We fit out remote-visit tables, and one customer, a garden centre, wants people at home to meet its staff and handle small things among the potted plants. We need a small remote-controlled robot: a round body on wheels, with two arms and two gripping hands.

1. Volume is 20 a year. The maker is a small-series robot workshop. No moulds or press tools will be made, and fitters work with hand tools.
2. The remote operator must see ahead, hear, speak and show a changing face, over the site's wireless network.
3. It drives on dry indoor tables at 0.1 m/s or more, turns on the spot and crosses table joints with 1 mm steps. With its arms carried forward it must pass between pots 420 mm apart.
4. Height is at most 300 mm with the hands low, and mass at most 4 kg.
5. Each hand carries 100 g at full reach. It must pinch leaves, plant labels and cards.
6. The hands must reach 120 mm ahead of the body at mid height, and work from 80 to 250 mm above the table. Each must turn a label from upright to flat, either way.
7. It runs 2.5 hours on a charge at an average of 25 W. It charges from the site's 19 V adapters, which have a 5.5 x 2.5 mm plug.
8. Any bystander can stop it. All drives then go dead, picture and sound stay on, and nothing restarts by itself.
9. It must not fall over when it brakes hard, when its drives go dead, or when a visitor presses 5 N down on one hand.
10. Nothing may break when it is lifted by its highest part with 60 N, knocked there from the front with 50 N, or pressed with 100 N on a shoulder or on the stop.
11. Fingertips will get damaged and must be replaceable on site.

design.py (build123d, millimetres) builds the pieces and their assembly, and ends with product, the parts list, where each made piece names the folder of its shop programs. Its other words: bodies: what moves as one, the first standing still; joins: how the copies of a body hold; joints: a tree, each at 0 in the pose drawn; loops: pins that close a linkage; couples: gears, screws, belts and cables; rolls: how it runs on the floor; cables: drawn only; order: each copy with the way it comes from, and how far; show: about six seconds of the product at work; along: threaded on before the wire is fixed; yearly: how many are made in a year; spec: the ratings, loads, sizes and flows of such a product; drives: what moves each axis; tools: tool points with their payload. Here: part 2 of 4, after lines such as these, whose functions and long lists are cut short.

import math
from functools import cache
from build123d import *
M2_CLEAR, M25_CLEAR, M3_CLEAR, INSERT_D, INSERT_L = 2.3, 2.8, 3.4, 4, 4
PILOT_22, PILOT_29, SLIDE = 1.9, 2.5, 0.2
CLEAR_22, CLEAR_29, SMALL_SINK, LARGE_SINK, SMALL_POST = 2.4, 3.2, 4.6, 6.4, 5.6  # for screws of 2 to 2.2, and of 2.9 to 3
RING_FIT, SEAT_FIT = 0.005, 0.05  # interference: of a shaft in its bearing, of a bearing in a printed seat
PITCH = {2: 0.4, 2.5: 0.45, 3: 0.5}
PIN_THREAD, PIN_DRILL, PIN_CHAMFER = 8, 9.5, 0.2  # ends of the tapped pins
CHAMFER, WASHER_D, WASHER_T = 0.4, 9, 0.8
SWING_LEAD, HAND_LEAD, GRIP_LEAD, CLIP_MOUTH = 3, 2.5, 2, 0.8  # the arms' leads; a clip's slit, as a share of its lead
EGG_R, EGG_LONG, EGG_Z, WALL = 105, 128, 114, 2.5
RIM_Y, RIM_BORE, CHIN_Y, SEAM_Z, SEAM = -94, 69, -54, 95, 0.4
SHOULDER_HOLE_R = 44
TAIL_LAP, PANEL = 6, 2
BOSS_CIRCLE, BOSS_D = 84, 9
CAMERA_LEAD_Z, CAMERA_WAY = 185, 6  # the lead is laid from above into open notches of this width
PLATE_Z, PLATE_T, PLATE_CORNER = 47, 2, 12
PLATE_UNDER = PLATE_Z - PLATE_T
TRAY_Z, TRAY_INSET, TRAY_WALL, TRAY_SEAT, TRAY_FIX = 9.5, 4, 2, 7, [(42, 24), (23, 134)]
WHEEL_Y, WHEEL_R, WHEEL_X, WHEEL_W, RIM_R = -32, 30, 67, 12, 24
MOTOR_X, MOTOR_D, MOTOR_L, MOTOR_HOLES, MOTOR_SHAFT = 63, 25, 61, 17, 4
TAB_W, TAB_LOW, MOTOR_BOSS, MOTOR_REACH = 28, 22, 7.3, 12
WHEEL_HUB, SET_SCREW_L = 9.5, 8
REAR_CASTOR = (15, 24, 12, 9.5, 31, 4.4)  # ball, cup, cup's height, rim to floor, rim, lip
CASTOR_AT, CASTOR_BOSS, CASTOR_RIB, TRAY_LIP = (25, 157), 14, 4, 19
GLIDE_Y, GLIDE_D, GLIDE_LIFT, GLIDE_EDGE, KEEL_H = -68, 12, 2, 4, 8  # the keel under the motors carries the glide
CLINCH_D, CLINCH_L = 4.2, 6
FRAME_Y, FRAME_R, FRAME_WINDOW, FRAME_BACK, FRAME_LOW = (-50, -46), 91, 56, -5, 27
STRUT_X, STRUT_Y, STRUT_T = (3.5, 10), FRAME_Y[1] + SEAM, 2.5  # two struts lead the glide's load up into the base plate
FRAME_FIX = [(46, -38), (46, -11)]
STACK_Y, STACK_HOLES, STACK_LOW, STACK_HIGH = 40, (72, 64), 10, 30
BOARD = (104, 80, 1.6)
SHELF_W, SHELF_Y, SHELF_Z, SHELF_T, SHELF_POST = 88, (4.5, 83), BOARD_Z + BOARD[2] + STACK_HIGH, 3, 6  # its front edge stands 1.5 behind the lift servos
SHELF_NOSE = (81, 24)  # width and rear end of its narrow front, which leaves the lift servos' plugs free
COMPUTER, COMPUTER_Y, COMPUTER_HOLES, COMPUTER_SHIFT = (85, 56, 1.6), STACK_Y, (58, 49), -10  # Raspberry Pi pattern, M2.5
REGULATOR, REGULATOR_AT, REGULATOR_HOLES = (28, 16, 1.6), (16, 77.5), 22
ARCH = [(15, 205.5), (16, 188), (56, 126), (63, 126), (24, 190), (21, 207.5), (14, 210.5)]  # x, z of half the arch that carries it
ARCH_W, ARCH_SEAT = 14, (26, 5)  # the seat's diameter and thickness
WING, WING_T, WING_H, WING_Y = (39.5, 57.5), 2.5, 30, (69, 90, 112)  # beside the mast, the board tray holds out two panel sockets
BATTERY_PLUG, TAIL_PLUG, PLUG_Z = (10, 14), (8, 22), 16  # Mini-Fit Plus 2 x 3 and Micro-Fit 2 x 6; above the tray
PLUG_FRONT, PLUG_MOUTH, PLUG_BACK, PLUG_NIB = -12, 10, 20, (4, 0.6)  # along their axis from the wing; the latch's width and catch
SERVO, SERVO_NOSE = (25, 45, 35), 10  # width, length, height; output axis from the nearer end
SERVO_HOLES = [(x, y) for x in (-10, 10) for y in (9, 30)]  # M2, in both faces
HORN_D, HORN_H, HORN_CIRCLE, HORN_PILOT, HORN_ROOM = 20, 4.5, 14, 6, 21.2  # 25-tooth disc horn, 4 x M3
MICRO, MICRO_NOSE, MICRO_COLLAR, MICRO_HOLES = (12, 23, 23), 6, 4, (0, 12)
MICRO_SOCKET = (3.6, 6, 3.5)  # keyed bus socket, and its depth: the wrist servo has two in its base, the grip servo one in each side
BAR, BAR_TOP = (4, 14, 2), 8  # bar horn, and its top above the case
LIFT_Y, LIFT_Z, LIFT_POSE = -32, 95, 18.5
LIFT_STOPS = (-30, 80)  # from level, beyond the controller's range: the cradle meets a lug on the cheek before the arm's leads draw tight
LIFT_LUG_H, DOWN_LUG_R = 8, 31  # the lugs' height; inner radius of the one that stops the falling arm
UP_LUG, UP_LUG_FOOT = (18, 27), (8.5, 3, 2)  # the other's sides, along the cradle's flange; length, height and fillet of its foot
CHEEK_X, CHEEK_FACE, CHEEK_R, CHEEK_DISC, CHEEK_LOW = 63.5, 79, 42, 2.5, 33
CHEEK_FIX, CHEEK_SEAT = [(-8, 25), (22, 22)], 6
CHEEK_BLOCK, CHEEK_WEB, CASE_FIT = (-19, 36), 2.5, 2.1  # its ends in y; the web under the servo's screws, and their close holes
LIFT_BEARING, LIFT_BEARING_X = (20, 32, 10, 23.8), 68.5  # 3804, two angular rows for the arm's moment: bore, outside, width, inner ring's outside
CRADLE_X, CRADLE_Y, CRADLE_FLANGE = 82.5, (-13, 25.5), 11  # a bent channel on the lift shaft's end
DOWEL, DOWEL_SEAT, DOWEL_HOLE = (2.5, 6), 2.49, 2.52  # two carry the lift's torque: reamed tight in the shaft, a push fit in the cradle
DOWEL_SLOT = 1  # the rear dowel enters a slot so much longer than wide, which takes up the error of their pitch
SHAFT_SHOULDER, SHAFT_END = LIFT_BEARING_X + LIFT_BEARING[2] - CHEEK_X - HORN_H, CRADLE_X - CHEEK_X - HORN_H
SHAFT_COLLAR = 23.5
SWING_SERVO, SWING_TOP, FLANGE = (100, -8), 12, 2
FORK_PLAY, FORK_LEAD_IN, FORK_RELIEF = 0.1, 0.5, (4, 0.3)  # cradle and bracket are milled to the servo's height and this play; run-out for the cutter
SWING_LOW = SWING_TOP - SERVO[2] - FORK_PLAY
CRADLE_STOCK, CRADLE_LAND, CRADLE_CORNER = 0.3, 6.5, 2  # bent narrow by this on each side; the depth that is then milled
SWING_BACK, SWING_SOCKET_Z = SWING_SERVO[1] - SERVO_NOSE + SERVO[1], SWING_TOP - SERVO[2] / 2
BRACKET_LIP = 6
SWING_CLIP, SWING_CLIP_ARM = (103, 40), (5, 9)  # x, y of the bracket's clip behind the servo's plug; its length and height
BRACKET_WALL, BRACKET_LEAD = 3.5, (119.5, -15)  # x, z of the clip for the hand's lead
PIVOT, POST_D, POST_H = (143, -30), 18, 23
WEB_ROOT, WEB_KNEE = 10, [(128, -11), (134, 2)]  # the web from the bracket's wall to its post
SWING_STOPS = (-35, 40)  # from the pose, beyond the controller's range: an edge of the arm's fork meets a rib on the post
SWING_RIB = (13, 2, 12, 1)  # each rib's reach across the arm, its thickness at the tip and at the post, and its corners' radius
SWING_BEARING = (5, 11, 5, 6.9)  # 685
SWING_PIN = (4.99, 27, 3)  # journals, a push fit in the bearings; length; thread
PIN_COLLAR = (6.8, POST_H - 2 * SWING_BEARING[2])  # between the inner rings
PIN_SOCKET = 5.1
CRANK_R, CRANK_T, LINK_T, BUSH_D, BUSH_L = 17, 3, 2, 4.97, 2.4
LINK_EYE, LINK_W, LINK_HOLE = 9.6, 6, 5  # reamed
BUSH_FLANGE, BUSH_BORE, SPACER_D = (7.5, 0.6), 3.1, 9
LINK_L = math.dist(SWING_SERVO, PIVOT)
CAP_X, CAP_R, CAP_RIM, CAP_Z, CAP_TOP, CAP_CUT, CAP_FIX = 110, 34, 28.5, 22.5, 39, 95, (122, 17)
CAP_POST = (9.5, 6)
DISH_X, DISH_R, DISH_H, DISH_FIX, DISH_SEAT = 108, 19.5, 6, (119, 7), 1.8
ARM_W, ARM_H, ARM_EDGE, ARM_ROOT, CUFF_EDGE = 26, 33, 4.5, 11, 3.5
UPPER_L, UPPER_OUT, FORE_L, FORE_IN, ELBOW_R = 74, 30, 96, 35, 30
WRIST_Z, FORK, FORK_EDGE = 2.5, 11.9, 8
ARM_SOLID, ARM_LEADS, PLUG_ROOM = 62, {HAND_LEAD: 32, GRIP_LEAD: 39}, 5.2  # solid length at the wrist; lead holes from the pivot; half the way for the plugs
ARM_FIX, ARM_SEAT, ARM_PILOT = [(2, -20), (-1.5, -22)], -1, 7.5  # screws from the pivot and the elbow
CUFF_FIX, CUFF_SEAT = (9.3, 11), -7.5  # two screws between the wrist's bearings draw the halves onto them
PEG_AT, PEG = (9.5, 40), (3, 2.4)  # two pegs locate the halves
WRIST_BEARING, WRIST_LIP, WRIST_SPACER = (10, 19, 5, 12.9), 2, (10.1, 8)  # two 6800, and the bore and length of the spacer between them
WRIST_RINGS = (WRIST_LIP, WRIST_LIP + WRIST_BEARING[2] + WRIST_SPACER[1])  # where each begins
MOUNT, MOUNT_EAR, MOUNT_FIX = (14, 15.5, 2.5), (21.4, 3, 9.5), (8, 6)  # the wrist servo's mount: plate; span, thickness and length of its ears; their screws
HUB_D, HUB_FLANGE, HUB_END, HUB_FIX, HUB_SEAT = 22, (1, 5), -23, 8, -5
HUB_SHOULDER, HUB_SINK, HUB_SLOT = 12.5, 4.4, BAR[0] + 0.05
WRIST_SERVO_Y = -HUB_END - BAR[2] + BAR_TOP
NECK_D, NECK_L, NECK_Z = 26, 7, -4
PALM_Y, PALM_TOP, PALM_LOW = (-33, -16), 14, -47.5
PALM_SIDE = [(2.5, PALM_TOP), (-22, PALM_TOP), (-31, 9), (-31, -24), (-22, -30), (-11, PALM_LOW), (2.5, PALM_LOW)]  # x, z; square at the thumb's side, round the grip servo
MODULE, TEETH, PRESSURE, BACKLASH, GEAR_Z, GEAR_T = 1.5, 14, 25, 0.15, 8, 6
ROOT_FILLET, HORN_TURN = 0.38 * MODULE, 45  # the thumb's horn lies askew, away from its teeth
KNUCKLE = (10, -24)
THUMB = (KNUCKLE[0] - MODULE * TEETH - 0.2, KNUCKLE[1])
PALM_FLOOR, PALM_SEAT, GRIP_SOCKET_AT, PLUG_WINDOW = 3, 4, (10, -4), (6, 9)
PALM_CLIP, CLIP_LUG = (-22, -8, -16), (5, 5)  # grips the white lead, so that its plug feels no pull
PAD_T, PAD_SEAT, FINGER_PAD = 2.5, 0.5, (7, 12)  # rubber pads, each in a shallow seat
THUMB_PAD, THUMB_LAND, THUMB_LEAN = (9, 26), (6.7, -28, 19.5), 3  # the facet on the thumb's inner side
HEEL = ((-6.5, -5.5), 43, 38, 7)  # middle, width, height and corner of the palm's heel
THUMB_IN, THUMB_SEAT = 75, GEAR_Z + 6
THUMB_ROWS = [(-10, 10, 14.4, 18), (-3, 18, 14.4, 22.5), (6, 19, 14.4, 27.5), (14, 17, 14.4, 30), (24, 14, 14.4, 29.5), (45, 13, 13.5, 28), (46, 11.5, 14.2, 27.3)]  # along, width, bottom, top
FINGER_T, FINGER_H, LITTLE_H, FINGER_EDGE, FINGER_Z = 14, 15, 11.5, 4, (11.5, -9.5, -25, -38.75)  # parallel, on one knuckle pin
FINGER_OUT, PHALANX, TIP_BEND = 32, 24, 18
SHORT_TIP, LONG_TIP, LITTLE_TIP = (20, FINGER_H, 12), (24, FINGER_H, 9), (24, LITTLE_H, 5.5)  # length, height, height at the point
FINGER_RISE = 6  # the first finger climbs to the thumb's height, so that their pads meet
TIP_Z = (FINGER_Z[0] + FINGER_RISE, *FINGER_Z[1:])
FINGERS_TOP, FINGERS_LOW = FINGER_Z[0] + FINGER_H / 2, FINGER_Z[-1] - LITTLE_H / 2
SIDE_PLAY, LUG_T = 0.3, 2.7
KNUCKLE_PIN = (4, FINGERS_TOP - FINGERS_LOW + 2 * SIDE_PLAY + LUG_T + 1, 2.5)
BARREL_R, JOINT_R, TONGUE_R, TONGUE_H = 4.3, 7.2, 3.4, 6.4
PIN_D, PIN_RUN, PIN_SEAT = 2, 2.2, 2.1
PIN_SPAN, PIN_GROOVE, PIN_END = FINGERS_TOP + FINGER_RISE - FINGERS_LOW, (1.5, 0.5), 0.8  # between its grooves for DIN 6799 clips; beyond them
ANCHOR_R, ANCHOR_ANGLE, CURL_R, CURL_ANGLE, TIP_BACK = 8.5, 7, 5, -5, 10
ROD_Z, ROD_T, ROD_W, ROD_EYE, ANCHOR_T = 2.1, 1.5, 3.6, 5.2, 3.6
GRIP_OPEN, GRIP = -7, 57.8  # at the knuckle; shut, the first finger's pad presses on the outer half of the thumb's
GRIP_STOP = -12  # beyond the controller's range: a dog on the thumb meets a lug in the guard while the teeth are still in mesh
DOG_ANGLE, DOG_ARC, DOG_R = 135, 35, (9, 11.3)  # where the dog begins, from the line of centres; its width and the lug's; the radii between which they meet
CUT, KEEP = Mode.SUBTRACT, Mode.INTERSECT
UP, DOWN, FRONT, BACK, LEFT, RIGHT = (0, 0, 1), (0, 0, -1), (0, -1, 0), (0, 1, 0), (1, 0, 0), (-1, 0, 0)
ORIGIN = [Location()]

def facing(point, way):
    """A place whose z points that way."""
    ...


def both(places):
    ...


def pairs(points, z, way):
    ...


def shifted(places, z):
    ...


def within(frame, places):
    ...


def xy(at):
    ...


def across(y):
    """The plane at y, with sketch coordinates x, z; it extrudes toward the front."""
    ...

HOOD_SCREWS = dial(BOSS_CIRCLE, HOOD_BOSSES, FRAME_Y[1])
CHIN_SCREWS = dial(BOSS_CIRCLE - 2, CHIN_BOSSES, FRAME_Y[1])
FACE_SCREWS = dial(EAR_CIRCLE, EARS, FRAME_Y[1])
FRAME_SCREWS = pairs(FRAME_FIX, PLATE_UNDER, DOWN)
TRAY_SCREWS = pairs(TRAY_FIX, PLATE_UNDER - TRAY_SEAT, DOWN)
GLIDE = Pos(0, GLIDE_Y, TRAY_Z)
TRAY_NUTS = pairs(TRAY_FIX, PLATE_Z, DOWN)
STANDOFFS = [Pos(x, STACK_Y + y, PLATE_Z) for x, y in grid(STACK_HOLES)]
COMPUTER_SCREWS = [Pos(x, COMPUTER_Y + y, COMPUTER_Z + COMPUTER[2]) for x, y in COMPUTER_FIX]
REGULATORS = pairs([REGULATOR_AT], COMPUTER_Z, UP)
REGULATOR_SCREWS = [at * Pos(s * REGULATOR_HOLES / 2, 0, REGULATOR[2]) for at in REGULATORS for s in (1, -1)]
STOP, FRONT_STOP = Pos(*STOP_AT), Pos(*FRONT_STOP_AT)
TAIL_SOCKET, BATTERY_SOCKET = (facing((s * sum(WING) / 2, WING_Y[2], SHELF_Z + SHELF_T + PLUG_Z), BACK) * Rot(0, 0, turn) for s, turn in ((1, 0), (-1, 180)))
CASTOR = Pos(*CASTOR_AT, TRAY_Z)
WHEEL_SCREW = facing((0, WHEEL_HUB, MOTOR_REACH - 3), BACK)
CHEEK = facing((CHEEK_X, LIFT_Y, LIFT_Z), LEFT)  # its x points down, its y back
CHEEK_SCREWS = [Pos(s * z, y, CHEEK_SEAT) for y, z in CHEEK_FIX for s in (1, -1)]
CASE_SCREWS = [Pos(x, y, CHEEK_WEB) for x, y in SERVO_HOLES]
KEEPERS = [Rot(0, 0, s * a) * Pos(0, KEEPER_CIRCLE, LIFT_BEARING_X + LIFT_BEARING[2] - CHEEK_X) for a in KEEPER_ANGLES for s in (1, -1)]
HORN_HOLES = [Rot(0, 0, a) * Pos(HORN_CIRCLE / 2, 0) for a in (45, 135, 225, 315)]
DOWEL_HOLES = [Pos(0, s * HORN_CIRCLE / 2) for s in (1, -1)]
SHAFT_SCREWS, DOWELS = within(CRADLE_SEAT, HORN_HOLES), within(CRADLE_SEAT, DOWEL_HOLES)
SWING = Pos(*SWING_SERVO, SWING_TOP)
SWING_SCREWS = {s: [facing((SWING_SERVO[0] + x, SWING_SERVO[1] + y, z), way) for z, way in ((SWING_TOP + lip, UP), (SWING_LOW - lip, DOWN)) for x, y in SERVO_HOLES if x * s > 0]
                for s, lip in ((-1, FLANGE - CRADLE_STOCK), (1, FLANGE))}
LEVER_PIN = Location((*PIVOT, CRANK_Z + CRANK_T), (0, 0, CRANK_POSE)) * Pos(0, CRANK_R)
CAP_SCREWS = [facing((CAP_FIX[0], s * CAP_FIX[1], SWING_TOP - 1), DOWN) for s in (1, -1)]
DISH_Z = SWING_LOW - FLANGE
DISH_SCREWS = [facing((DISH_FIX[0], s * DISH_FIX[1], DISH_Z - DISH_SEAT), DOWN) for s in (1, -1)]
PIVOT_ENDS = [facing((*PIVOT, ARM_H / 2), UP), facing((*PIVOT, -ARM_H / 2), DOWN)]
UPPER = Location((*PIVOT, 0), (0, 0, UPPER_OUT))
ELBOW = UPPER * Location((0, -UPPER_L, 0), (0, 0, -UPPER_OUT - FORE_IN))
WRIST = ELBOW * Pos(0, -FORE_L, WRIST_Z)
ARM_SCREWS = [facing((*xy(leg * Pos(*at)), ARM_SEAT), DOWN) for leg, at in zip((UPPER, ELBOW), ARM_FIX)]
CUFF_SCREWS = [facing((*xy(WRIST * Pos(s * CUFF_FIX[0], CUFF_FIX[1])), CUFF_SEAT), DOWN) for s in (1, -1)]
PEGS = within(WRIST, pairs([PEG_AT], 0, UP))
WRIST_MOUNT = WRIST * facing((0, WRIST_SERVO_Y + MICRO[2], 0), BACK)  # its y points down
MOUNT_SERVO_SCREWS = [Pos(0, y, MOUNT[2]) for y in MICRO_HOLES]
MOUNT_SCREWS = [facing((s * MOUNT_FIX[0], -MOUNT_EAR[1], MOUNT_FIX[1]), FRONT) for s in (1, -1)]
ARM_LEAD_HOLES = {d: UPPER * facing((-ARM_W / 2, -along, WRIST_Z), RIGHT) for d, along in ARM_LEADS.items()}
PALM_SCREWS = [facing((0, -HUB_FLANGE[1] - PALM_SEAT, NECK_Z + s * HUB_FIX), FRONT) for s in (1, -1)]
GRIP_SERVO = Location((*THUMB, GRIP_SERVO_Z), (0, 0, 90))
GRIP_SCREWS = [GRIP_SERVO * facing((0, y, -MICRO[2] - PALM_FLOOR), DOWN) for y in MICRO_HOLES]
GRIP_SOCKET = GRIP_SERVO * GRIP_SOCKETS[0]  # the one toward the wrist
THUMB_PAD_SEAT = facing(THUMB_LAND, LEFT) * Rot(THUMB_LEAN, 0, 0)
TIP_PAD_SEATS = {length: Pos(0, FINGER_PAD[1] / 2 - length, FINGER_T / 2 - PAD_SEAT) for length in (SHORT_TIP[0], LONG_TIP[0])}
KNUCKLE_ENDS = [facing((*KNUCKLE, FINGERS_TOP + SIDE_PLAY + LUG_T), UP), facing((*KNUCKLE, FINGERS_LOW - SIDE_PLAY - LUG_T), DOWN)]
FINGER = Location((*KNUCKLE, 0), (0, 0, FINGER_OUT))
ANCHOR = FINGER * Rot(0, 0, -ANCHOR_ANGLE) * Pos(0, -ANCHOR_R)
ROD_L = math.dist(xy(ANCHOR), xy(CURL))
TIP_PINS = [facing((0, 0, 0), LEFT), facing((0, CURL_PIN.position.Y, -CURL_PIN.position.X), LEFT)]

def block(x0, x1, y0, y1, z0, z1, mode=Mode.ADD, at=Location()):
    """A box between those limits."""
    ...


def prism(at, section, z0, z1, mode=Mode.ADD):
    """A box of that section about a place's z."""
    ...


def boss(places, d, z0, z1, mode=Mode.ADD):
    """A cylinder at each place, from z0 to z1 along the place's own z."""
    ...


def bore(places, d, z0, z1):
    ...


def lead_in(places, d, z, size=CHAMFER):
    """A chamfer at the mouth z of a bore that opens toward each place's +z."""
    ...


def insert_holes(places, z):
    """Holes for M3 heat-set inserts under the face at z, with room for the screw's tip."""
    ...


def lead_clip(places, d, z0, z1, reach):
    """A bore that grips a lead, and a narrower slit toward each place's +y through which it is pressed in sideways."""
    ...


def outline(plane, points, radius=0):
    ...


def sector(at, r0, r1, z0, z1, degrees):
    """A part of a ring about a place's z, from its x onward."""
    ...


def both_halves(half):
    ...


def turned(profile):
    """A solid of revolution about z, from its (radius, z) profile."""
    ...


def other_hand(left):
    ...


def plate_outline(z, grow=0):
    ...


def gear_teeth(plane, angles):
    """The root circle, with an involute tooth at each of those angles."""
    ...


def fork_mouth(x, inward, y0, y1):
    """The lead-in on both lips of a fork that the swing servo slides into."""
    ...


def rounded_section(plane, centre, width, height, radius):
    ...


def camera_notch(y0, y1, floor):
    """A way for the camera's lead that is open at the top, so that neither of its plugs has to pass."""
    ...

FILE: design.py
def make_under_tray():
    posts, castors = pairs(TRAY_FIX, PLATE_UNDER, UP), both([CASTOR])
    high = PLATE_UNDER - TRAY_Z
    with BuildPart() as tray:
        loft([plate_outline(TRAY_Z, -TRAY_INSET), plate_outline(PLATE_UNDER)], ruled=True)
        loft([plate_outline(TRAY_Z + TRAY_WALL, -TRAY_INSET - TRAY_WALL), plate_outline(PLATE_UNDER, -TRAY_WALL)], ruled=True, mode=CUT)
        with BuildSketch(Plane.YZ):  # saddles round the motors, open to the front above a low lip
            with Locations((WHEEL_Y, WHEEL_R)):
                Circle(MOTOR_D / 2 + 0.8)
                Rectangle(MOTOR_D + 1.6, high, align=(Align.CENTER, Align.MIN))
            with Locations((WHEEL_Y, TRAY_LIP)):
                Rectangle(MOTOR_D, high, align=(Align.MAX, Align.MIN))
        extrude(amount=MOTOR_X, both=True, mode=CUT)
        boss(posts, 11, 0, 1 - high)
        boss(castors, REAR_CASTOR[4], 0, CASTOR_BOSS)
        with BuildSketch(Plane.XY.offset(TRAY_Z)):  # ribs lead the castors' load into the rear posts
            for at, castor in zip(posts[-2:], castors):
                SlotCenterPoint(xy(Pos((at.position + castor.position) / 2)), xy(at), CASTOR_RIB)
        extrude(amount=CASTOR_BOSS)
        bore(castors, REAR_CASTOR[1] + SLIDE, 0, CASTOR_BOSS)
        lead_in([at * Rot(180, 0, 0) for at in castors], REAR_CASTOR[1] + SLIDE, 0, 0.6)
        post_x, post_y = TRAY_FIX[0]
        with BuildSketch(Plane.XY.offset(TRAY_Z)):  # the keel, and the rib that ties its rear end to the front posts
            SlotCenterPoint((0, (GLIDE_Y + post_y) / 2), (0, GLIDE_Y), GLIDE_D)
            SlotCenterPoint((0, post_y), (post_x, post_y), CASTOR_RIB)
        extrude(amount=KEEL_H)
        block(-STRUT_X[1], STRUT_X[1], STRUT_Y, STRUT_Y + STRUT_T, TRAY_Z, PLATE_UNDER)
        block(-STRUT_X[1], STRUT_X[1], STRUT_Y, STRUT_Y + 2 * STRUT_T, TRAY_Z, TRAY_LIP)
        block(-STRUT_X[0], STRUT_X[0], STRUT_Y, STRUT_Y + STRUT_T, FRAME_LOW, PLATE_UNDER, CUT)  # room for the face's lowest screw
        bore([GLIDE], CLEAR_22, 0, KEEL_H)
        bore(TRAY_NUTS, CLINCH_D + 0.6, 0, CLINCH_L + 0.5)
        bore(TRAY_SCREWS, M3_CLEAR, 0, -TRAY_SEAT)
        bore(TRAY_SCREWS, LARGE_SINK, 0, high)
    return tray.part


def make_front_glide():
    with BuildPart() as glide:
        boss(ORIGIN, GLIDE_D, 0, GLIDE_LIFT - TRAY_Z)
        fillet(glide.faces().sort_by(Axis.Z)[0].edges(), GLIDE_EDGE)
        bore(ORIGIN, PILOT_22, 0, -5.6)
    return glide.part


def make_frame():
    x0, x1 = FRAME_FIX[0][0] - 4.5, FRAME_FIX[0][0] + 4.5
    low, top = LIFT_Z - CHEEK_LOW + 1, LIFT_Z + CHEEK_LOW
    side = [(x0, PLATE_Z), (x1, PLATE_Z), (x1, low - 4), (x1 + 4, low), (CHEEK_X, low), (CHEEK_X, top), (CHEEK_X - 7, top), (CHEEK_X - 7, low + 8), (x0, low - 6)]
    with BuildPart() as frame:
        with BuildSketch(across(FRAME_Y[1])):  # the bulkhead behind the display
            with Locations((0, EGG_Z)):
                Circle(FRAME_R)
                Circle(FRAME_WINDOW, mode=CUT)
            with Locations(*[(s * (CHEEK_X + 25), 0) for s in (1, -1)]):
                Rectangle(50, LIFT_Z + SHOULDER_HOLE_R, align=(Align.CENTER, Align.MIN), mode=CUT)
            Rectangle(2 * FRAME_R, 2 * FRAME_LOW, mode=CUT)
        extrude(amount=FRAME_Y[1] - FRAME_Y[0])
        for s in (1, -1):  # side walls, which stand on the base plate and carry the cheeks
            extrude(outline(across(FRAME_BACK), [(s * x, z) for x, z in side]), FRAME_BACK - FRAME_Y[1], dir=FRONT)
        extrude(outline(across(FRAME_BACK), both_halves(ARCH)), ARCH_W, dir=FRONT)  # the arch between them carries the front stop
        boss([FRONT_STOP], ARCH_SEAT[0], 0, -ARCH_SEAT[1])
        bore([FRONT_STOP], 16.2, 0, -ARCH_SEAT[1])
        block(-EGG_R, EGG_R, LIFT_Y - SERVO_NOSE - 1, 0, LIFT_Z - SERVO[0] / 2 - 0.5, LIFT_Z + SERVO[0] / 2 + 0.5, CUT)
        bore(HOOD_SCREWS + CHIN_SCREWS + FACE_SCREWS, M3_CLEAR, 0, -5)
        camera_notch(*FRAME_Y, CAMERA_LEAD_Z - CAMERA_WAY / 2)
        insert_holes(FRAME_SCREWS, -PLATE_T)
        insert_holes(both(within(CHEEK, CHEEK_SCREWS)), -CHEEK_SEAT)
    return frame.part


def make_power_board():
    with BuildPart() as board:
        with BuildSketch():
            Rectangle(*BOARD[:2])
            with GridLocations(*STACK_HOLES, 2, 2):
                Circle(1.6, mode=CUT)
        extrude(amount=BOARD[2])
    return board.part


def make_board_tray():
    seats = shifted(COMPUTER_SCREWS, -COMPUTER[2]) + shifted(REGULATOR_SCREWS, -REGULATOR[2])
    (x0, x1), (y0, y1, y2), floor = WING, WING_Y, SHELF_Z + SHELF_T
    with BuildPart() as tray:
        with BuildSketch(Plane.XY.offset(SHELF_Z)):
            with Locations((0, SHELF_Y[1])):
                for width, front in ((SHELF_W, SHELF_NOSE[1]), (SHELF_NOSE[0], SHELF_Y[0])):
                    RectangleRounded(width, SHELF_Y[1] - front, 3, align=(Align.CENTER, Align.MAX))
            with Locations((COMPUTER_SHIFT, COMPUTER_Y)):
                RectangleRounded(42, 32, 5, mode=CUT)
            with Locations(*[xy(at * Pos(0, 5)) for at in REGULATORS]):  # notches for the regulators' leads
                RectangleRounded(8, 20, 3, mode=CUT)
        extrude(amount=SHELF_T)
        for s, at, section in ((1, TAIL_SOCKET, TAIL_PLUG), (-1, BATTERY_SOCKET, BATTERY_PLUG)):  # wings: gusset, fin and socket plate
            gusset = [(x0, y0), (SHELF_W / 2, y0), (SHELF_W / 2, y1), (x1, y2 - 6), (x1, y2), (x0, y2)]
            extrude(outline(Plane.XY.offset(SHELF_Z), [(s * x, y) for x, y in gusset]), SHELF_T, dir=UP)
            extrude(outline(Plane.YZ.offset(s * x0), [(y0, floor), (y2, floor), (y2, floor + WING_H), (y2 - 6, floor + WING_H)]), WING_T, dir=(s, 0, 0))
            block(s * x0, s * x1, y2 - PANEL, y2, floor, floor + WING_H)
            prism(at, [size + SLIDE for size in section], 0, -PANEL, CUT)
            prism(at * Pos(section[0] / 2, 0), (2 * (PLUG_NIB[1] + SLIDE), PLUG_NIB[0] + 2 * SLIDE), 0, -PANEL, CUT)
        boss(seats, SMALL_POST, 0, -SHELF_POST)
        bore(seats, PILOT_22, 0, -SHELF_POST)
        bore(shifted(STANDOFFS, floor - PLATE_Z), M3_CLEAR, 0, -SHELF_T)
    return tray.part


# ================================================================ shoulder
def make_cheek():
    deep, seat = CHEEK_FACE - CHEEK_X, LIFT_BEARING_X - CHEEK_X
    lowest, highest = (Rot(0, 0, -angle) for angle in LIFT_STOPS)
    flange, lug_top = FLANGE - CRADLE_STOCK - SWING_LOW, deep + LIFT_LUG_H
    with BuildPart() as cheek:
        with BuildSketch():
            with Locations((0, sum(CHEEK_BLOCK) / 2)):
                RectangleRounded(2 * CHEEK_LOW - 4, CHEEK_BLOCK[1] - CHEEK_BLOCK[0], 8)
            Circle(CHEEK_R, mode=KEEP)
        extrude(amount=deep)
        with BuildSketch(Plane.XY.offset(deep)) as disc:  # the black disc that fills the shell's opening
            Circle(CHEEK_R)
            Rectangle(2 * CHEEK_LOW, 2 * CHEEK_R, mode=KEEP)
        extrude(amount=-CHEEK_DISC)
        with BuildPart() as lugs:  # the lift's end stops, mirrored so that one cheek fits both sides
            block(0, CHEEK_R, CRADLE_Y[1], CHEEK_R, deep, lug_top, at=lowest)
            bore(ORIGIN, 2 * DOWN_LUG_R, deep, lug_top)
            block(flange, CHEEK_R, *UP_LUG, deep, lug_top, at=highest)
            block(flange - UP_LUG_FOOT[0], flange, *UP_LUG, deep, deep + UP_LUG_FOOT[1], at=highest)
            foot = lugs.faces().filter_by(Axis.Z).group_by(Axis.Z)[1]
            fillet(foot.edges().sort_by(Axis.Y)[0], UP_LUG_FOOT[2])
            split(bisect_by=Plane.YZ)
            mirror(about=Plane.YZ)
            extrude(disc.sketch, LIFT_LUG_H, mode=KEEP)
        bore(ORIGIN, HORN_D + 1, 0, deep)
        bore(ORIGIN, LIFT_BEARING[1] - 3, CHEEK_WEB, deep)
        bore(ORIGIN, LIFT_BEARING[1] - SEAT_FIT, seat, deep)
        lead_in(ORIGIN, LIFT_BEARING[1] - SEAT_FIT, deep)
        bore(CASE_SCREWS, CASE_FIT, 0, -CHEEK_WEB)  # drilled in one set-up with the seat: they centre the servo on the bearing
        bore(CASE_SCREWS, SMALL_SINK, 0, deep)
        bore(CHEEK_SCREWS, M3_CLEAR, 0, -CHEEK_SEAT)
        bore(CHEEK_SCREWS, LARGE_SINK, 0, deep)
        bore(KEEPERS, WASHER_D + 0.6, 0, deep)
        bore(KEEPERS, PILOT_29, 0, -7)
    return cheek.part


def make_lift_shaft():
    seat, big, c, end = (LIFT_BEARING[0] + RING_FIT) / 2, SHAFT_COLLAR / 2, CHAMFER, SHAFT_END
    with BuildPart() as shaft:
        add(turned([(HORN_PILOT / 2, 0), (seat - c, 0), (seat, c), (seat, SHAFT_SHOULDER), (big, SHAFT_SHOULDER), (big, end - c), (big - c, end), (HORN_PILOT / 2, end)]))
        bore(HORN_HOLES, M3_CLEAR, 0, end)
        bore(DOWEL_HOLES, DOWEL_SEAT, 0, end)
    return shaft.part


@cache
def left_cradle():
    (y0, y1), middle = CRADLE_Y, (SWING_TOP + SWING_LOW) / 2
    bent, mouth = SWING_TOP - SWING_LOW - 2 * CRADLE_STOCK, CRADLE_X + CRADLE_FLANGE
    with BuildPart() as cradle:
        with BuildSketch(across(y1)):
            with Locations((CRADLE_X, middle)):
                RectangleRounded(3 * CRADLE_FLANGE, bent + 2 * FLANGE, 2 * FLANGE, align=(Align.MIN, Align.CENTER))
                Rectangle(CRADLE_FLANGE, 2 * bent, align=(Align.MIN, Align.CENTER), mode=KEEP)
            with Locations((CRADLE_X + FLANGE, middle)):
                RectangleRounded(3 * CRADLE_FLANGE, bent, FLANGE, align=(Align.MIN, Align.CENTER), mode=CUT)
        extrude(amount=y1 - y0)
        fillet(cradle.edges().filter_by(Axis.Z).group_by(Axis.X)[-1].group_by(Axis.Y)[-1], CRADLE_CORNER)
        block(mouth - CRADLE_LAND, mouth, y0, y1, SWING_LOW, SWING_TOP, CUT)
        fork_mouth(mouth, -1, y0, y1)
        bore([SWING], HORN_ROOM, 0, FLANGE)
        bore(SHAFT_SCREWS, M3_CLEAR, 0, -FLANGE)
        bore(DOWELS[1:], DOWEL_HOLE, 0, -FLANGE)
        with BuildSketch(Plane(DOWELS[0])):
            SlotCenterToCenter(DOWEL_SLOT, DOWEL_HOLE, rotation=90)
        extrude(amount=-FLANGE, mode=CUT)
        bore(SWING_SCREWS[-1], CASE_FIT, 0, -FLANGE)
    return cradle.part


def make_left_cradle():
    return left_cradle()


def make_right_cradle():
    return other_hand(left_cradle())


@cache
def left_bracket():
    face, y0, y1 = SWING_SERVO[0] + SERVO[0] / 2, SWING_SERVO[1] - SERVO_NOSE, SWING_BACK
    wall, top, post = face + BRACKET_WALL, SWING_TOP + FLANGE, Pos(*PIVOT)
    ends = [post, post * Rot(180, 0, 0)]
    with BuildPart() as bracket:
        block(face - BRACKET_LIP, wall, y0 - 3, y1, DISH_Z, top)
        fillet(bracket.edges().filter_by(Axis.Z).group_by(Axis.X)[-1], 1.5)
        block(face - 7, face, y0 - SLIDE, y1, SWING_LOW, SWING_TOP, CUT)
        with BuildSketch(Plane.XY.offset(top)):  # shelf for the cap
            with Locations((CAP_FIX[0] - 2.5, 0)):
                RectangleRounded(14, 2 * CAP_FIX[1] + 8, 4)
        extrude(amount=-3)
        block(face - 7, face, y0 - SLIDE, y1, SWING_LOW, SWING_TOP, CUT)
        block(face - 7, face, y0 - SLIDE, y0 + FORK_RELIEF[0], SWING_LOW - FORK_RELIEF[1], SWING_TOP + FORK_RELIEF[1], CUT)
        fork_mouth(face - BRACKET_LIP, 1, y0 - SLIDE, y1)
        (clip_x, clip_y), (grip, high) = SWING_CLIP, SWING_CLIP_ARM  # an arm holds the servo's lead, so that its plug feels no pull
        clip_arm = [(face, y1 - 3), (wall, y1 - 3), (wall, clip_y + grip), (clip_x - SWING_LEAD, clip_y + grip), (clip_x - SWING_LEAD, clip_y), (face, clip_y)]
        extrude(outline(Plane.XY.offset(SWING_SOCKET_Z), clip_arm, 1.2), high / 2, both=True)
        lead_clip([facing((clip_x, clip_y, SWING_SOCKET_Z), BACK) * Rot(0, 0, 90)], SWING_LEAD, 0, grip, SWING_LEAD)
        web = [(wall - 1, WEB_ROOT), (wall - 1, -WEB_ROOT), WEB_KNEE[0], (PIVOT[0] - 7, PIVOT[1]), (PIVOT[0] + 7, PIVOT[1] + 3), WEB_KNEE[1]]
        extrude(outline(Plane.XY, web), POST_H / 2, both=True)
        boss([post], POST_D, -POST_H / 2, POST_H / 2)
        reach, tip, root, corner = SWING_RIB
        rib = [(0, 0), (reach, 0), (reach, tip), (POST_D / 2 - 2, root), (0, root)]
        for s, angle in zip((1, -1), SWING_STOPS):  # the swing's end stops
            fork_edge = UPPER * Rot(0, 0, -angle) * Pos(0, -FORK_EDGE)
            extrude(outline(Plane(fork_edge), [(s * x, y) for x, y in rib], corner), POST_H / 2, both=True)
        block(wall - 1, DISH_FIX[0] + 3, -DISH_FIX[1] - 3, DISH_FIX[1] + 3, DISH_Z, -POST_H / 2)
        bore([post], SWING_BEARING[1] - 2, -POST_H, POST_H)
        bore(ends, SWING_BEARING[1] - SEAT_FIT, POST_H / 2 - SWING_BEARING[2], POST_H)
        lead_in(ends, SWING_BEARING[1] - SEAT_FIT, POST_H / 2)
        bore([SWING], HORN_ROOM, 0, 5)
        bore(SWING_SCREWS[1], M2_CLEAR, 0, -FLANGE)
        lead_clip([facing((BRACKET_LEAD[0], 0, BRACKET_LEAD[1]), BACK) * Rot(0, 0, -90)], HAND_LEAD, -DISH_FIX[1] - 3, DISH_FIX[1] + 3, 4)
        bore(CAP_SCREWS, CLEAR_22, 0, -3)
        bore(DISH_SCREWS, PILOT_22, 0, -7.5)
    return bracket.part


def make_left_bracket():
    return left_bracket()


def make_right_bracket():
    return other_hand(left_bracket())


def make_cap():
    """Its -y points outward."""
    centre = CAP_TOP - CAP_R
    posts = [Pos(s * CAP_FIX[1], CAP_X - CAP_FIX[0]) for s in (1, -1)]
    with BuildPart() as cap:
        with Locations((0, 0, centre)):
            Sphere(CAP_R)
        block(-CAP_R, CAP_R, -CAP_R, CAP_X - CAP_CUT, CAP_Z, CAP_TOP + 1, KEEP)
        boss(ORIGIN, 2 * CAP_RIM, 0, CAP_TOP + 1, KEEP)
        with BuildPart(mode=CUT):
            with Locations((0, 0, centre)):
                Sphere(CAP_R - 2)
            block(-CAP_R, CAP_R, -CAP_R, CAP_X - CAP_CUT - 2, CAP_Z - 1, CAP_TOP, KEEP)
        with BuildPart():
            with BuildSketch(Plane.XY.offset(SWING_TOP + FLANGE)):
                with Locations(*[at * Pos(0, (CAP_POST[0] - CAP_POST[1]) / 2) for at in posts]):
                    SlotOverall(*CAP_POST, rotation=90)
            extrude(amount=CAP_TOP)
            with Locations((0, 0, centre)):
                Sphere(CAP_R - 1, mode=KEEP)
        block(-14, 14, CAP_X - CAP_CUT - 3, CAP_R, CAP_Z, CAP_Z + 3, CUT)  # the crank pin passes here
        bore(posts, PILOT_22, SWING_TOP, SWING_TOP + 10)
    return cap.part


def make_dish():
    """Its -y points outward, and its flat face lies on z = 0."""
    screws = [facing((s * DISH_FIX[1], DISH_X - DISH_FIX[0], -DISH_SEAT), DOWN) for s in (1, -1)]
    with BuildPart() as dish:
        with BuildSketch(Plane.XZ):
            with BuildLine():
                ThreePointArc((DISH_R, -1), (DISH_R * 0.7, -DISH_H + 1.6), (DISH_R * 0.3, -DISH_H))
                Polyline((DISH_R * 0.3, -DISH_H), (0, -DISH_H), (0, 0), (DISH_R, 0), (DISH_R, -1))
            make_face()
        revolve(axis=Axis.Z)
        block(-2 * DISH_R, 2 * DISH_R, DISH_X - CAP_CUT, 2 * DISH_R, -2 * DISH_H, 1, CUT)
        bore([Pos(0, -2)], 8, 0, -2.5)  # room for a servo screw's head
        bore(screws, CLEAR_22, 0, -2)
        bore(screws, SMALL_SINK, 0, DISH_H)
    return dish.part


def make_crank():
    with BuildPart() as crank:
        with BuildSketch():
            Circle(HORN_D / 2 + 1.5)
            SlotCenterPoint((0, CRANK_R / 2), (0, CRANK_R), 10)
        extrude(amount=CRANK_T)
        bore(HORN_HOLES, M3_CLEAR, 0, CRANK_T)
        bore(ORIGIN, HORN_PILOT, 0, CRANK_T)
        bore([Pos(0, CRANK_R)], 3, 0, CRANK_T)  # tapped M3
    return crank.part


def make_swing_link():
    with BuildPart() as link:
        with BuildSketch():
            with Locations((0, LINK_L / 2)):
                Rectangle(LINK_W, LINK_L)
            with Locations((0, 0), (0, LINK_L)):
                Circle(LINK_EYE / 2)
                Circle(LINK_HOLE / 2, mode=CUT)
        extrude(amount=LINK_T)
    return link.part


def make_link_bush():
    r, top = BUSH_BORE / 2, BUSH_L + BUSH_FLANGE[1]
    return turned([(r, 0), (BUSH_D / 2, 0), (BUSH_D / 2, BUSH_L), (BUSH_FLANGE[0] / 2, BUSH_L), (BUSH_FLANGE[0] / 2, top), (r, top)])


def make_lever_spacer():
    with BuildPart() as spacer:
        boss(ORIGIN, SPACER_D, 0, CRANK_T)
        bore(ORIGIN, M3_CLEAR, 0, CRANK_T)
    return spacer.part


def tapped_pin(d, length, thread):
    """A steel pin about z = 0, tapped at both ends."""
    r, h, c = d / 2, length / 2, PIN_CHAMFER
    ends = [Pos(0, 0, h), facing((0, 0, -h), DOWN)]
    with BuildPart() as pin:
        add(turned([(0, -h), (r - c, -h), (r, c - h), (r, h - c), (r - c, h), (0, h)]))
        bore(ends, thread, 0, -PIN_THREAD)
        bore(ends, thread - PITCH[thread], 0, -PIN_DRILL)
    return pin.part


def make_swing_pin():
    with BuildPart() as pin:
        add(tapped_pin(*SWING_PIN))
        add(sleeve(SWING_PIN[2] + 1, PIN_COLLAR[0], -PIN_COLLAR[1] / 2, PIN_COLLAR[1] / 2))
    return pin.part

# ================================================================ arm
def arm_plan(inset, start, end):
    """The bent arm seen from above, from start along its upper leg to end before the wrist."""
    half, corner = ARM_W / 2 - inset, math.tan(math.radians(UPPER_OUT + FORE_IN) / 2)
    root = half if inset else ARM_ROOT
    with BuildSketch() as plan:
        with BuildLine():
            sides = []
            for s in (1, -1):
                points = [UPPER * Pos(s * root, -start), UPPER * Pos(s * half, -start - 22), ELBOW * Pos(s * half, s * half * corner), WRIST * Pos(s * half, end)]
                sides.append([xy(at) for at in points])
                Line(*sides[-1][:2])
                FilletPolyline(*sides[-1][1:], radius=ELBOW_R + s * half)
            Line(sides[0][-1], sides[1][-1])
            if inset:
                Line(sides[0][0], sides[1][0])
            else:
                ThreePointArc(sides[0][0], xy(UPPER * Pos(0, root)), sides[1][0])
        make_face()
    return plan.sketch


@cache
def left_arm():
    """The whole arm, before it is parted along the wrist's axis."""
    wrist = [WRIST * facing((0, 0, 0), BACK)]
    (front, rear), (_, outside, wide, _), pivot = WRIST_RINGS, WRIST_BEARING, Pos(*PIVOT)
    with BuildPart() as arm:
        extrude(arm_plan(0, 0, 0), ARM_H / 2, both=True)
        end_face = arm.faces().sort_by_distance(WRIST.position)[0]
        fillet([e for e in arm.edges().filter_by(Plane.XY) if not end_face.is_inside(e @ 0.5)], ARM_EDGE)
        fillet(arm.faces().sort_by_distance(WRIST.position)[0].edges(), CUFF_EDGE)
        extrude(arm_plan(WALL, 18, ARM_SOLID), ARM_H / 2 - WALL, both=True, mode=CUT)
        # the fork round the bracket's post, and the lever for the swing link
        bore([pivot], POST_D + 8, -FORK, FORK)
        block(-ARM_W, ARM_W, -FORK_EDGE, 0, -FORK, FORK, CUT, UPPER)
        boss(PIVOT_ENDS, SWING_BEARING[3] - 0.1, FORK - ARM_H / 2, (POST_H - ARM_H) / 2)
        with BuildSketch(Plane.XY.offset(FORK)):
            SlotCenterPoint([(a + b) / 2 for a, b in zip(PIVOT, xy(LEVER_PIN))], xy(LEVER_PIN), 10)
        extrude(amount=ARM_H / 2 - FORK)
        bore([Pos(*xy(LEVER_PIN))], INSERT_D, FORK, ARM_H)
        bore([pivot], PIN_SOCKET, -SWING_PIN[1] / 2, SWING_PIN[1] / 2)
        bore([pivot], M3_CLEAR, -ARM_H, ARM_H)
        # wrist bearings, horn room, and the pockets for the servo and its mount
        bore(wrist, HUB_SHOULDER + 1, 0, WRIST_SERVO_Y)
        bore(wrist, outside - 3, 0, front)
        bore(wrist, outside - 3, rear, WRIST_SERVO_Y)
        for y in WRIST_RINGS:
            bore(wrist, outside - SEAT_FIT, y - SLIDE / 2, y + wide + SLIDE / 2)
        block(-MOUNT[0] / 2 - SEAM, MOUNT[0] / 2 + SEAM, 0, MOUNT[1] + SEAM, -SEAM, MOUNT[2] + SEAM, CUT, WRIST_MOUNT)
        block(-MOUNT_EAR[0] / 2 - SEAM, MOUNT_EAR[0] / 2 + SEAM, -MICRO_NOSE - SLIDE, 0, -SEAM, MOUNT_EAR[2] + 1, CUT, WRIST_MOUNT)
        half = MICRO[0] / 2 + SLIDE
        block(-half, half, WRIST_SERVO_Y - SLIDE, WRIST_SERVO_Y + MICRO[2] + SLIDE, MICRO_NOSE - MICRO[1] - SLIDE, MICRO_NOSE + SLIDE, CUT, WRIST)
        block(-PLUG_ROOM, PLUG_ROOM, WRIST_SERVO_Y + 1, ARM_SOLID + 1, -MICRO_HOLES[1] - 3, 3, CUT, WRIST)
        for d, at in ARM_LEAD_HOLES.items():  # the leads are laid in with their plugs on, and the halves close on them
            bore([at], d, 1, -5)
        boss(ARM_SCREWS, BOSS_D, ARM_H / 2 + ARM_SEAT - 1, ARM_SEAT + 1 - ARM_H / 2)
        for screws, seat, head, shank, pilot in ((ARM_SCREWS, ARM_SEAT, LARGE_SINK, CLEAR_29, PILOT_29), (CUFF_SCREWS, CUFF_SEAT, SMALL_SINK, CLEAR_22, PILOT_22)):
            bore(screws, head, 0, ARM_H)
            bore(screws, shank, 0, seat - WRIST_Z)
            bore(screws, pilot, 0, seat - WRIST_Z - ARM_PILOT)
        bore(within(WRIST_MOUNT, MOUNT_SCREWS), PILOT_22, 0, -MOUNT_EAR[1] - ARM_PILOT)
    return arm.part


def arm_half(keep):
    """Two halves with a seam along each side, so that the wrist drive and its leads can be laid in"""
    with BuildPart() as half:
        add(left_arm())
        split(bisect_by=Plane.XY.offset(WRIST_Z), keep=keep)
        r, long = PEG[0] / 2, PEG[1]
        if keep == Keep.TOP:
            peg = turned([(0, -long), (r - CHAMFER, -long), (r, CHAMFER - long), (r, 0), (0, 0)])
            add([at * peg for at in PEGS])
        else:
            bore(PEGS, PEG[0] + SLIDE, 0, -long - 0.6)
    return half.part


def make_left_arm_top():
    return arm_half(Keep.TOP)


def make_left_arm_bottom():
    return arm_half(Keep.BOTTOM)


def make_right_arm_top():
    return other_hand(arm_half(Keep.TOP))


def make_right_arm_bottom():
    return other_hand(arm_half(Keep.BOTTOM))


def make_wrist_hub():
    r, c, (f0, f1) = (WRIST_BEARING[0] + RING_FIT) / 2, CHAMFER, HUB_FLANGE
    with BuildPart() as hub:
        add(turned([(M2_CLEAR / 2, HUB_END), (r - c, HUB_END), (r, HUB_END + c), (r, -WRIST_LIP), (HUB_SHOULDER / 2, -WRIST_LIP), (HUB_SHOULDER / 2, f0), (HUB_D / 2, f0), (HUB_D / 2, f1 - c), (HUB_D / 2 - c, f1), (HUB_SINK / 2, f1), (HUB_SINK / 2, HUB_SEAT), (M2_CLEAR / 2, HUB_SEAT)]))
        block(-HUB_SLOT / 2, HUB_SLOT / 2, -r - 1, r + 1, HUB_END, HUB_END + BAR[2], CUT)  # slot for the bar horn
        bore([Pos(0, s * HUB_FIX) for s in (1, -1)], 2, f0, f1)  # tapped M2
    return hub.part


def make_wrist_spacer():
    with BuildPart() as spacer:
        boss(ORIGIN, HUB_SHOULDER, 0, WRIST_SPACER[1])
        bore(ORIGIN, WRIST_SPACER[0], 0, WRIST_SPACER[1])
    return spacer.part


def make_wrist_mount():
    """It is screwed to the servo's base, on z = 0; its ears are screwed down on the arm's lower half once the hub has centred the servo."""
    (w, low, t), (span, ear, long) = MOUNT, MOUNT_EAR
    with BuildPart() as mount:
        block(-w / 2, w / 2, -ear, low, 0, t)
        block(-span / 2, span / 2, -ear, 0, 0, long)
        block(-PLUG_ROOM, PLUG_ROOM, -ear, 0, t, long, CUT)
        prism(Pos(0, MICRO_HOLES[1] / 2), (PLUG_ROOM + MICRO_SOCKET[0] + 3 * SLIDE, MICRO_SOCKET[1] + 3 * SLIDE), 0, t, CUT)  # window for both plugs
        bore(MOUNT_SERVO_SCREWS, M2_CLEAR, 0, -t)
        bore(MOUNT_SCREWS, CLEAR_22 + SLIDE, 0, -ear)
    return mount.part


# ================================================================ hand
def pad_seat(at, size):
    extrude(rounded_section(Plane(at), (0, 0), size[0] + SLIDE, size[1] + SLIDE, 1), PAD_T, mode=CUT)


def pad(size):
    with BuildPart() as part:
        extrude(rounded_section(Plane.XY, (0, 0), *size, 1), PAD_T)
    return part.part


def make_finger_pad():
    return pad(FINGER_PAD)


def make_thumb_pad():
    return pad(THUMB_PAD)


@cache
def left_palm():
    knuckle, thumb, gear_r = Pos(*KNUCKLE), Pos(*THUMB), MODULE * (TEETH / 2 + 1) + SIDE_PLAY
    top, low = FINGERS_TOP + SIDE_PLAY, FINGERS_LOW - SIDE_PLAY
    neck, guard = [facing((0, 0, NECK_Z), FRONT)], (GEAR_Z - 3, PALM_TOP - 0.2)
    with BuildPart() as palm:
        extrude(outline(across(PALM_Y[1]), PALM_SIDE), PALM_Y[1] - PALM_Y[0], dir=FRONT)
        fillet(palm.edges(), 2)
        boss(neck, NECK_D, HUB_FLANGE[0], NECK_L)
        heel = [rounded_section(across(1 - NECK_L), (0, NECK_Z), NECK_D - 5, NECK_D - 5, 9), rounded_section(across(PALM_Y[1] - 1), *HEEL)]
        loft(heel, ruled=True)
        boss([thumb], 2 * gear_r + 3, *guard)  # guard round the thumb's teeth
        # room for the fingers as they close, and for the teeth
        bore([knuckle], 2 * JOINT_R + 0.6, low, top)
        shut = FINGER * Rot(0, 0, -GRIP)
        block(-JOINT_R - 0.3, 25, -30, 0, low, top, CUT, shut)
        block(0, 25, -20, JOINT_R + 1.8, low, top, CUT, knuckle)
        bore([knuckle, thumb], 2 * gear_r, GEAR_Z - 0.4, top)
        sector(thumb * Rot(0, 0, DOG_ANGLE + GRIP_STOP - DOG_ARC), DOG_R[0], gear_r + 1, *guard, DOG_ARC)  # the lug that stops the opening thumb
        # lugs for the knuckle pin and the finger link
        with BuildSketch(Plane.XY.offset(top)):
            SlotCenterPoint((KNUCKLE[0] - 0.5, KNUCKLE[1] + 5), KNUCKLE, 12)
        extrude(amount=LUG_T)
        block(KNUCKLE[0] - 6.5, KNUCKLE[0] + 3.5, KNUCKLE[1] + gear_r, KNUCKLE[1] + 16, 0, top + 1)
        with BuildSketch(Plane.XY.offset(low)):
            SlotCenterPoint((KNUCKLE[0] - 5, KNUCKLE[1]), KNUCKLE, 12)
        extrude(amount=-LUG_T)
        with BuildSketch(Plane.XY.offset(ROD_Z - 0.2)):
            SlotCenterPoint((ANCHOR.position.X - 8, ANCHOR.position.Y + 1), xy(ANCHOR), 6)
            Polygon((0, PALM_Y[0] + 2), (KNUCKLE[0], PALM_Y[0] + 2), (KNUCKLE[0] - BARREL_R - 1, KNUCKLE[1]), (0, KNUCKLE[1]), align=None)
            with Locations(KNUCKLE):
                Circle(BARREL_R + 0.3, mode=CUT)
        extrude(amount=-ANCHOR_T)
        bore([ANCHOR], PIN_SEAT, -3, 3)
        bore([knuckle], KNUCKLE_PIN[0] + 0.1, low - 1, top + LUG_T)
        bore(KNUCKLE_ENDS, M25_CLEAR, 0, -LUG_T)
        # servo pocket, hub seat, and the lead's window and clip
        half = MICRO[0] / 2 + SLIDE
        block(-half, half, -MICRO_NOSE - SLIDE, MICRO[1] - MICRO_NOSE + SLIDE, -MICRO[2], 20, CUT, GRIP_SERVO)
        bore(GRIP_SCREWS, M2_CLEAR, 0, -PALM_FLOOR - 1)
        bore(GRIP_SCREWS, SMALL_SINK, 0, 35)
        bore(neck, HUB_D + SLIDE, 0, HUB_FLANGE[1])
        lead_in([facing((0, -HUB_FLANGE[0], NECK_Z), BACK)], HUB_D + SLIDE, 0)
        bore(PALM_SCREWS, M2_CLEAR, 0, -5)
        bore(PALM_SCREWS, SMALL_SINK, 0, 35)
        for at in PALM_SCREWS:  # the key's ways open toward the fingers
            block(0, 4, PALM_Y[0], PALM_Y[1], at.position.Z - 2, at.position.Z + 2, CUT)
        prism(GRIP_SOCKET, PLUG_WINDOW, -1, -PALM_Y[1], CUT)  # the lead is plugged in here once the servo is down
        clip = Pos(*PALM_CLIP)
        block(-CLIP_LUG[0] / 2, CLIP_LUG[0] / 2, PALM_Y[1] - PALM_CLIP[1] - 1, GRIP_LEAD, -CLIP_LUG[1] / 2, CLIP_LUG[1] / 2, at=clip)
        lead_clip([clip], GRIP_LEAD, -CLIP_LUG[1] / 2, CLIP_LUG[1] / 2, GRIP_LEAD)
    return palm.part


def make_left_palm():
    return left_palm()


def make_right_palm():
    return other_hand(left_palm())


@cache
def left_thumb():
    """About the grip servo's axis; the digit points along -y."""
    step = 360 / TEETH
    with BuildPart() as thumb:
        loft([rounded_section(across(-t), (0, (z0 + z1) / 2), w, z1 - z0, 0.3 * min(w, z1 - z0)) for t, w, z0, z1 in THUMB_ROWS], ruled=True)
        add(turned([(0, PALM_TOP + 0.2), (11.5, PALM_TOP + 0.2), (11.5, PALM_TOP + 1.6), (7, PALM_TOP + 7), (0, PALM_TOP + 7)]))
        extrude(gear_teeth(Plane.XY.offset(GEAR_Z), [THUMB_IN + (k + 0.5) * step for k in range(-3, 1)]), GEAR_T + 0.5)
        sector(Rot(0, 0, THUMB_IN + DOG_ANGLE), DOG_R[0] - 1, DOG_R[1], GEAR_Z, GEAR_Z + GEAR_T + 0.5, DOG_ARC)  # the dog for its end stop
        with BuildSketch(Plane.XY.offset(GEAR_Z)):
            SlotOverall(BAR[1] + SLIDE, BAR[0] + SLIDE / 2, rotation=90 + HORN_TURN)
        extrude(amount=BAR[2], mode=CUT)
        bore(ORIGIN, M2_CLEAR, GEAR_Z, THUMB_SEAT)
        bore(ORIGIN, SMALL_SINK, THUMB_SEAT, 35)
        extrude(rounded_section(Plane(THUMB_PAD_SEAT), (0, 0), *[size + SLIDE for size in THUMB_PAD], 1), -5)
        pad_seat(THUMB_PAD_SEAT, THUMB_PAD)
    return thumb.part


def make_left_thumb():
    return left_thumb()


def make_right_thumb():
    return other_hand(left_thumb())


@cache
def phalanx(high, rise=0):
    joint, round_edge = Pos(0, -PHALANX, rise), FINGER_EDGE - 1
    rows = [(FINGER_T / 2, 0), (PHALANX - JOINT_R, rise), (PHALANX, rise)]  # along, height
    with BuildPart() as part:
        with BuildSketch():
            SlotCenterPoint((0, -PHALANX / 2), (0, 0), FINGER_T)
        extrude(amount=high / 2, both=True)
        fillet(part.edges().filter_by(Plane.XY), round_edge)
        if rise:
            split(bisect_by=across(-rows[0][0]), keep=Keep.BOTTOM)
            loft([rounded_section(across(-s), (0, z), FINGER_T, high, round_edge) for s, z in rows], ruled=True)
        bore([joint], 2 * JOINT_R + 0.8, -high, high)
        block(-FINGER_T, 0, -PHALANX, JOINT_R + 0.4, -high, high, CUT, joint)  # the tip folds in here
        block(0, FINGER_T, -PHALANX, 4, -high, high, CUT, joint)
        block(-3, 3, 0, PHALANX / 2, -TONGUE_H / 2, TONGUE_H / 2, at=joint)
        boss([joint], 2 * TONGUE_R, -TONGUE_H / 2, TONGUE_H / 2)
    return part.part


@cache
def left_comb():
    """Four first phalanges on one barrel, about the knuckle pin; they point along -y."""
    joint, step = Pos(0, -PHALANX), 360 / TEETH
    with BuildPart() as comb:
        for z, tip_z, high in zip(FINGER_Z, TIP_Z, [FINGER_H] * 3 + [LITTLE_H]):
            with Locations((0, 0, z)):
                add(phalanx(high, tip_z - z))
        boss(ORIGIN, 2 * BARREL_R - 1, FINGERS_LOW, FINGERS_TOP)
        boss(ORIGIN, 2 * BARREL_R, FINGER_Z[-1], FINGER_Z[0])
        boss([Pos(FINGER_T / 2 - 2.1, -4.5)], 4, FINGER_Z[0] - FINGER_H / 2, FINGER_Z[0])  # keeps the link on its pin when the hand is shut
        with BuildPart():
            extrude(gear_teeth(Plane.XY.offset(GEAR_Z), [180 - FINGER_OUT + k * step for k in range(-1, 4)]), GEAR_T)
            block(-1, 15, -15, 15, 0, 20, CUT, Rot(0, 0, -FINGER_OUT + 18))
        bore(ORIGIN, KNUCKLE_PIN[0] + 0.25, FINGERS_LOW, FINGERS_TOP)
        bore([joint], PIN_RUN, FINGERS_LOW, FINGERS_TOP + FINGER_RISE)
    return comb.part


def make_left_finger_comb():
    return left_comb()


def make_right_finger_comb():
    return other_hand(left_comb())


def fingertip(length, high, point, padded=True):
    """Its pins lie along x, it points along -y, and its pad faces +z."""
    rows = [(0, high, FINGER_T, 0, FINGER_EDGE - 1), (length / 2, high, FINGER_T, 0, FINGER_EDGE - 1), (length, point, 4.5, (FINGER_T - 4.5) / 2, 1.8)]
    with BuildPart() as tip:
        boss(TIP_PINS[:1], 2 * JOINT_R, -high / 2, high / 2)
        fillet(tip.edges().filter_by(GeomType.CIRCLE), 2)
        loft([rounded_section(across(-s), (0, z), w - 0.2, t, r) for s, w, t, z, r in rows], ruled=True)
        slot, deep = TONGUE_H / 2 + SIDE_PLAY, TONGUE_R + 1
        for bend in (TIP_BEND, -TIP_BACK):
            block(-slot, slot, -deep if bend > 0 else 0, FINGER_T, -deep, FINGER_T, CUT, Rot(bend, 0, 0))
        bore(TIP_PINS, PIN_SEAT, -FINGER_H, FINGER_H)
        if padded:
            pad_seat(TIP_PAD_SEATS[length], FINGER_PAD)
    return tip.part


def make_long_fingertip():
    return fingertip(*LONG_TIP)


def make_short_fingertip():
    return fingertip(*SHORT_TIP)


def make_little_fingertip():
    return fingertip(*LITTLE_TIP, padded=False)


def make_finger_link():
    with BuildPart() as link:
        with BuildSketch():
            with Locations((0, ROD_L / 2)):
                Rectangle(ROD_W, ROD_L)
            with Locations((0, 0), (0, ROD_L)):
                Circle(ROD_EYE / 2)
                Circle(PIN_RUN / 2, mode=CUT)
        extrude(amount=ROD_T)
    return link.part


def make_knuckle_pin():
    return tapped_pin(*KNUCKLE_PIN)


def make_finger_pin():
    """It runs dry in fingertips, comb and link, between two clips."""
    r, root, c = PIN_D / 2, PIN_GROOVE[0] / 2, PIN_CHAMFER
    z0, z1, z2 = PIN_SPAN / 2, PIN_SPAN / 2 + PIN_GROOVE[1], PIN_SPAN / 2 + PIN_GROOVE[1] + PIN_END
    end = [(r, z0), (root, z0), (root, z1), (r, z1), (r, z2 - c), (r - c, z2), (0, z2)]
    return turned([*end, *[(x, -z) for x, z in reversed(end)]])


# ================================================================ bought units
def make_servo_case():
    """The output's axis is z, the case's top lies on z = 0, and its longer end at +y."""
    w, length, h = SERVO
    holes = [Pos(x, y) for x, y in SERVO_HOLES]
    with BuildPart() as case:
        block(-w / 2, w / 2, -SERVO_NOSE, length - SERVO_NOSE, -h, 0)
        fillet(case.edges().filter_by(Axis.Z), 1.5)
        bore(ORIGIN, HORN_PILOT + 0.2, 0, -4)
        bore(holes, 2, 0, -5.5)
        bore(holes, 2, -h, 5.5 - h)
        block(-5, 5, length - SERVO_NOSE - 2, length, -h / 2 - 3, -h / 2 + 3, CUT)  # keyed bus sockets
    return case.part


def make_servo_horn():
    with BuildPart() as horn:
        boss(ORIGIN, HORN_PILOT, -4, 1)
        boss(ORIGIN, HORN_D, 0.4, HORN_H)
        boss(ORIGIN, HORN_PILOT - 0.1, HORN_H, HORN_H + 1.5)
        bore(HORN_HOLES, 3, 0, HORN_H)
    return horn.part


def micro_servo_case(sockets):
    w, length, h = MICRO
    with BuildPart() as case:
        block(-w / 2, w / 2, -MICRO_NOSE, length - MICRO_NOSE, -h, 0)
        fillet(case.edges().filter_by(Axis.Z), 0.6)
        boss(ORIGIN, w - 0.6, 0, MICRO_COLLAR)
        bore(ORIGIN, 5, MICRO_COLLAR, 1)
        bore([Pos(0, y) for y in MICRO_HOLES], 2, -h, 4.5 - h)
        for at in sockets:
            prism(at, MICRO_SOCKET, 0, -MICRO_SOCKET[2], CUT)
    return case.part


def make_micro_servo_horn():
    with BuildPart() as horn:
        boss(ORIGIN, 4.8, 1, BAR_TOP - BAR[2])
        with BuildSketch(Plane.XY.offset(BAR_TOP)):
            SlotOverall(BAR[1], BAR[0], rotation=90)
        extrude(amount=-BAR[2])
        bore(ORIGIN, 2, BAR_TOP, BAR_TOP - 5.5)
    return horn.part


def make_gear_motor():
    r = MOTOR_D / 2
    with BuildPart() as motor:
        add(turned([(0, -MOTOR_L), (r - 2, -MOTOR_L), (r - 2, -52), (r - 0.3, -52), (r - 0.3, -21), (r, -21), (r, 0), (3.5, 0), (3.5, 2.5), (0, 2.5)]))
        bore(ORIGIN, MOTOR_SHAFT + 0.1, 3, -6)
        bore([Pos(0, s * MOTOR_HOLES / 2) for s in (1, -1)], 3, 0, -5)
    return motor.part


def make_motor_shaft():
    with BuildPart() as shaft:
        boss(ORIGIN, MOTOR_SHAFT, -6, MOTOR_REACH)
        block(-3, 3, WHEEL_HUB - SET_SCREW_L, 3, 4, MOTOR_REACH, CUT)
    return shaft.part


def make_wheel():
    z0, z1 = WHEEL_X - MOTOR_X, WHEEL_X - MOTOR_X + WHEEL_W
    with BuildPart() as wheel:
        add(turned([(2, z0), (RIM_R, z0), (RIM_R, z1 - 2), (RIM_R - 2.5, z1 - 2), (RIM_R - 2.5, z0 + 3), (WHEEL_HUB, z0 + 3), (WHEEL_HUB, MOTOR_REACH + 1), (2, MOTOR_REACH + 1)]))
        bore([Rot(0, 0, a) * Pos(0, 15.5) for a in range(0, 360, 60)], 8, z0, z1)
        bore([WHEEL_SCREW], 3, 1, -WHEEL_HUB)
        bore([WHEEL_SCREW], 3, 1, RIM_R)
    return wheel.part


def make_tyre():
    z0, z1 = WHEEL_X - MOTOR_X, WHEEL_X - MOTOR_X + WHEEL_W
    with BuildPart() as tyre:
        add(turned([(RIM_R, z0), (WHEEL_R, z0), (WHEEL_R, z1), (RIM_R, z1)]))
        fillet(tyre.edges().filter_by(GeomType.CIRCLE).filter_by(lambda e: e.radius > RIM_R + 1), 3.5)
        bore([WHEEL_SCREW], 3, 1, WHEEL_R)  # the key reaches the set screw through here
    return tyre.part
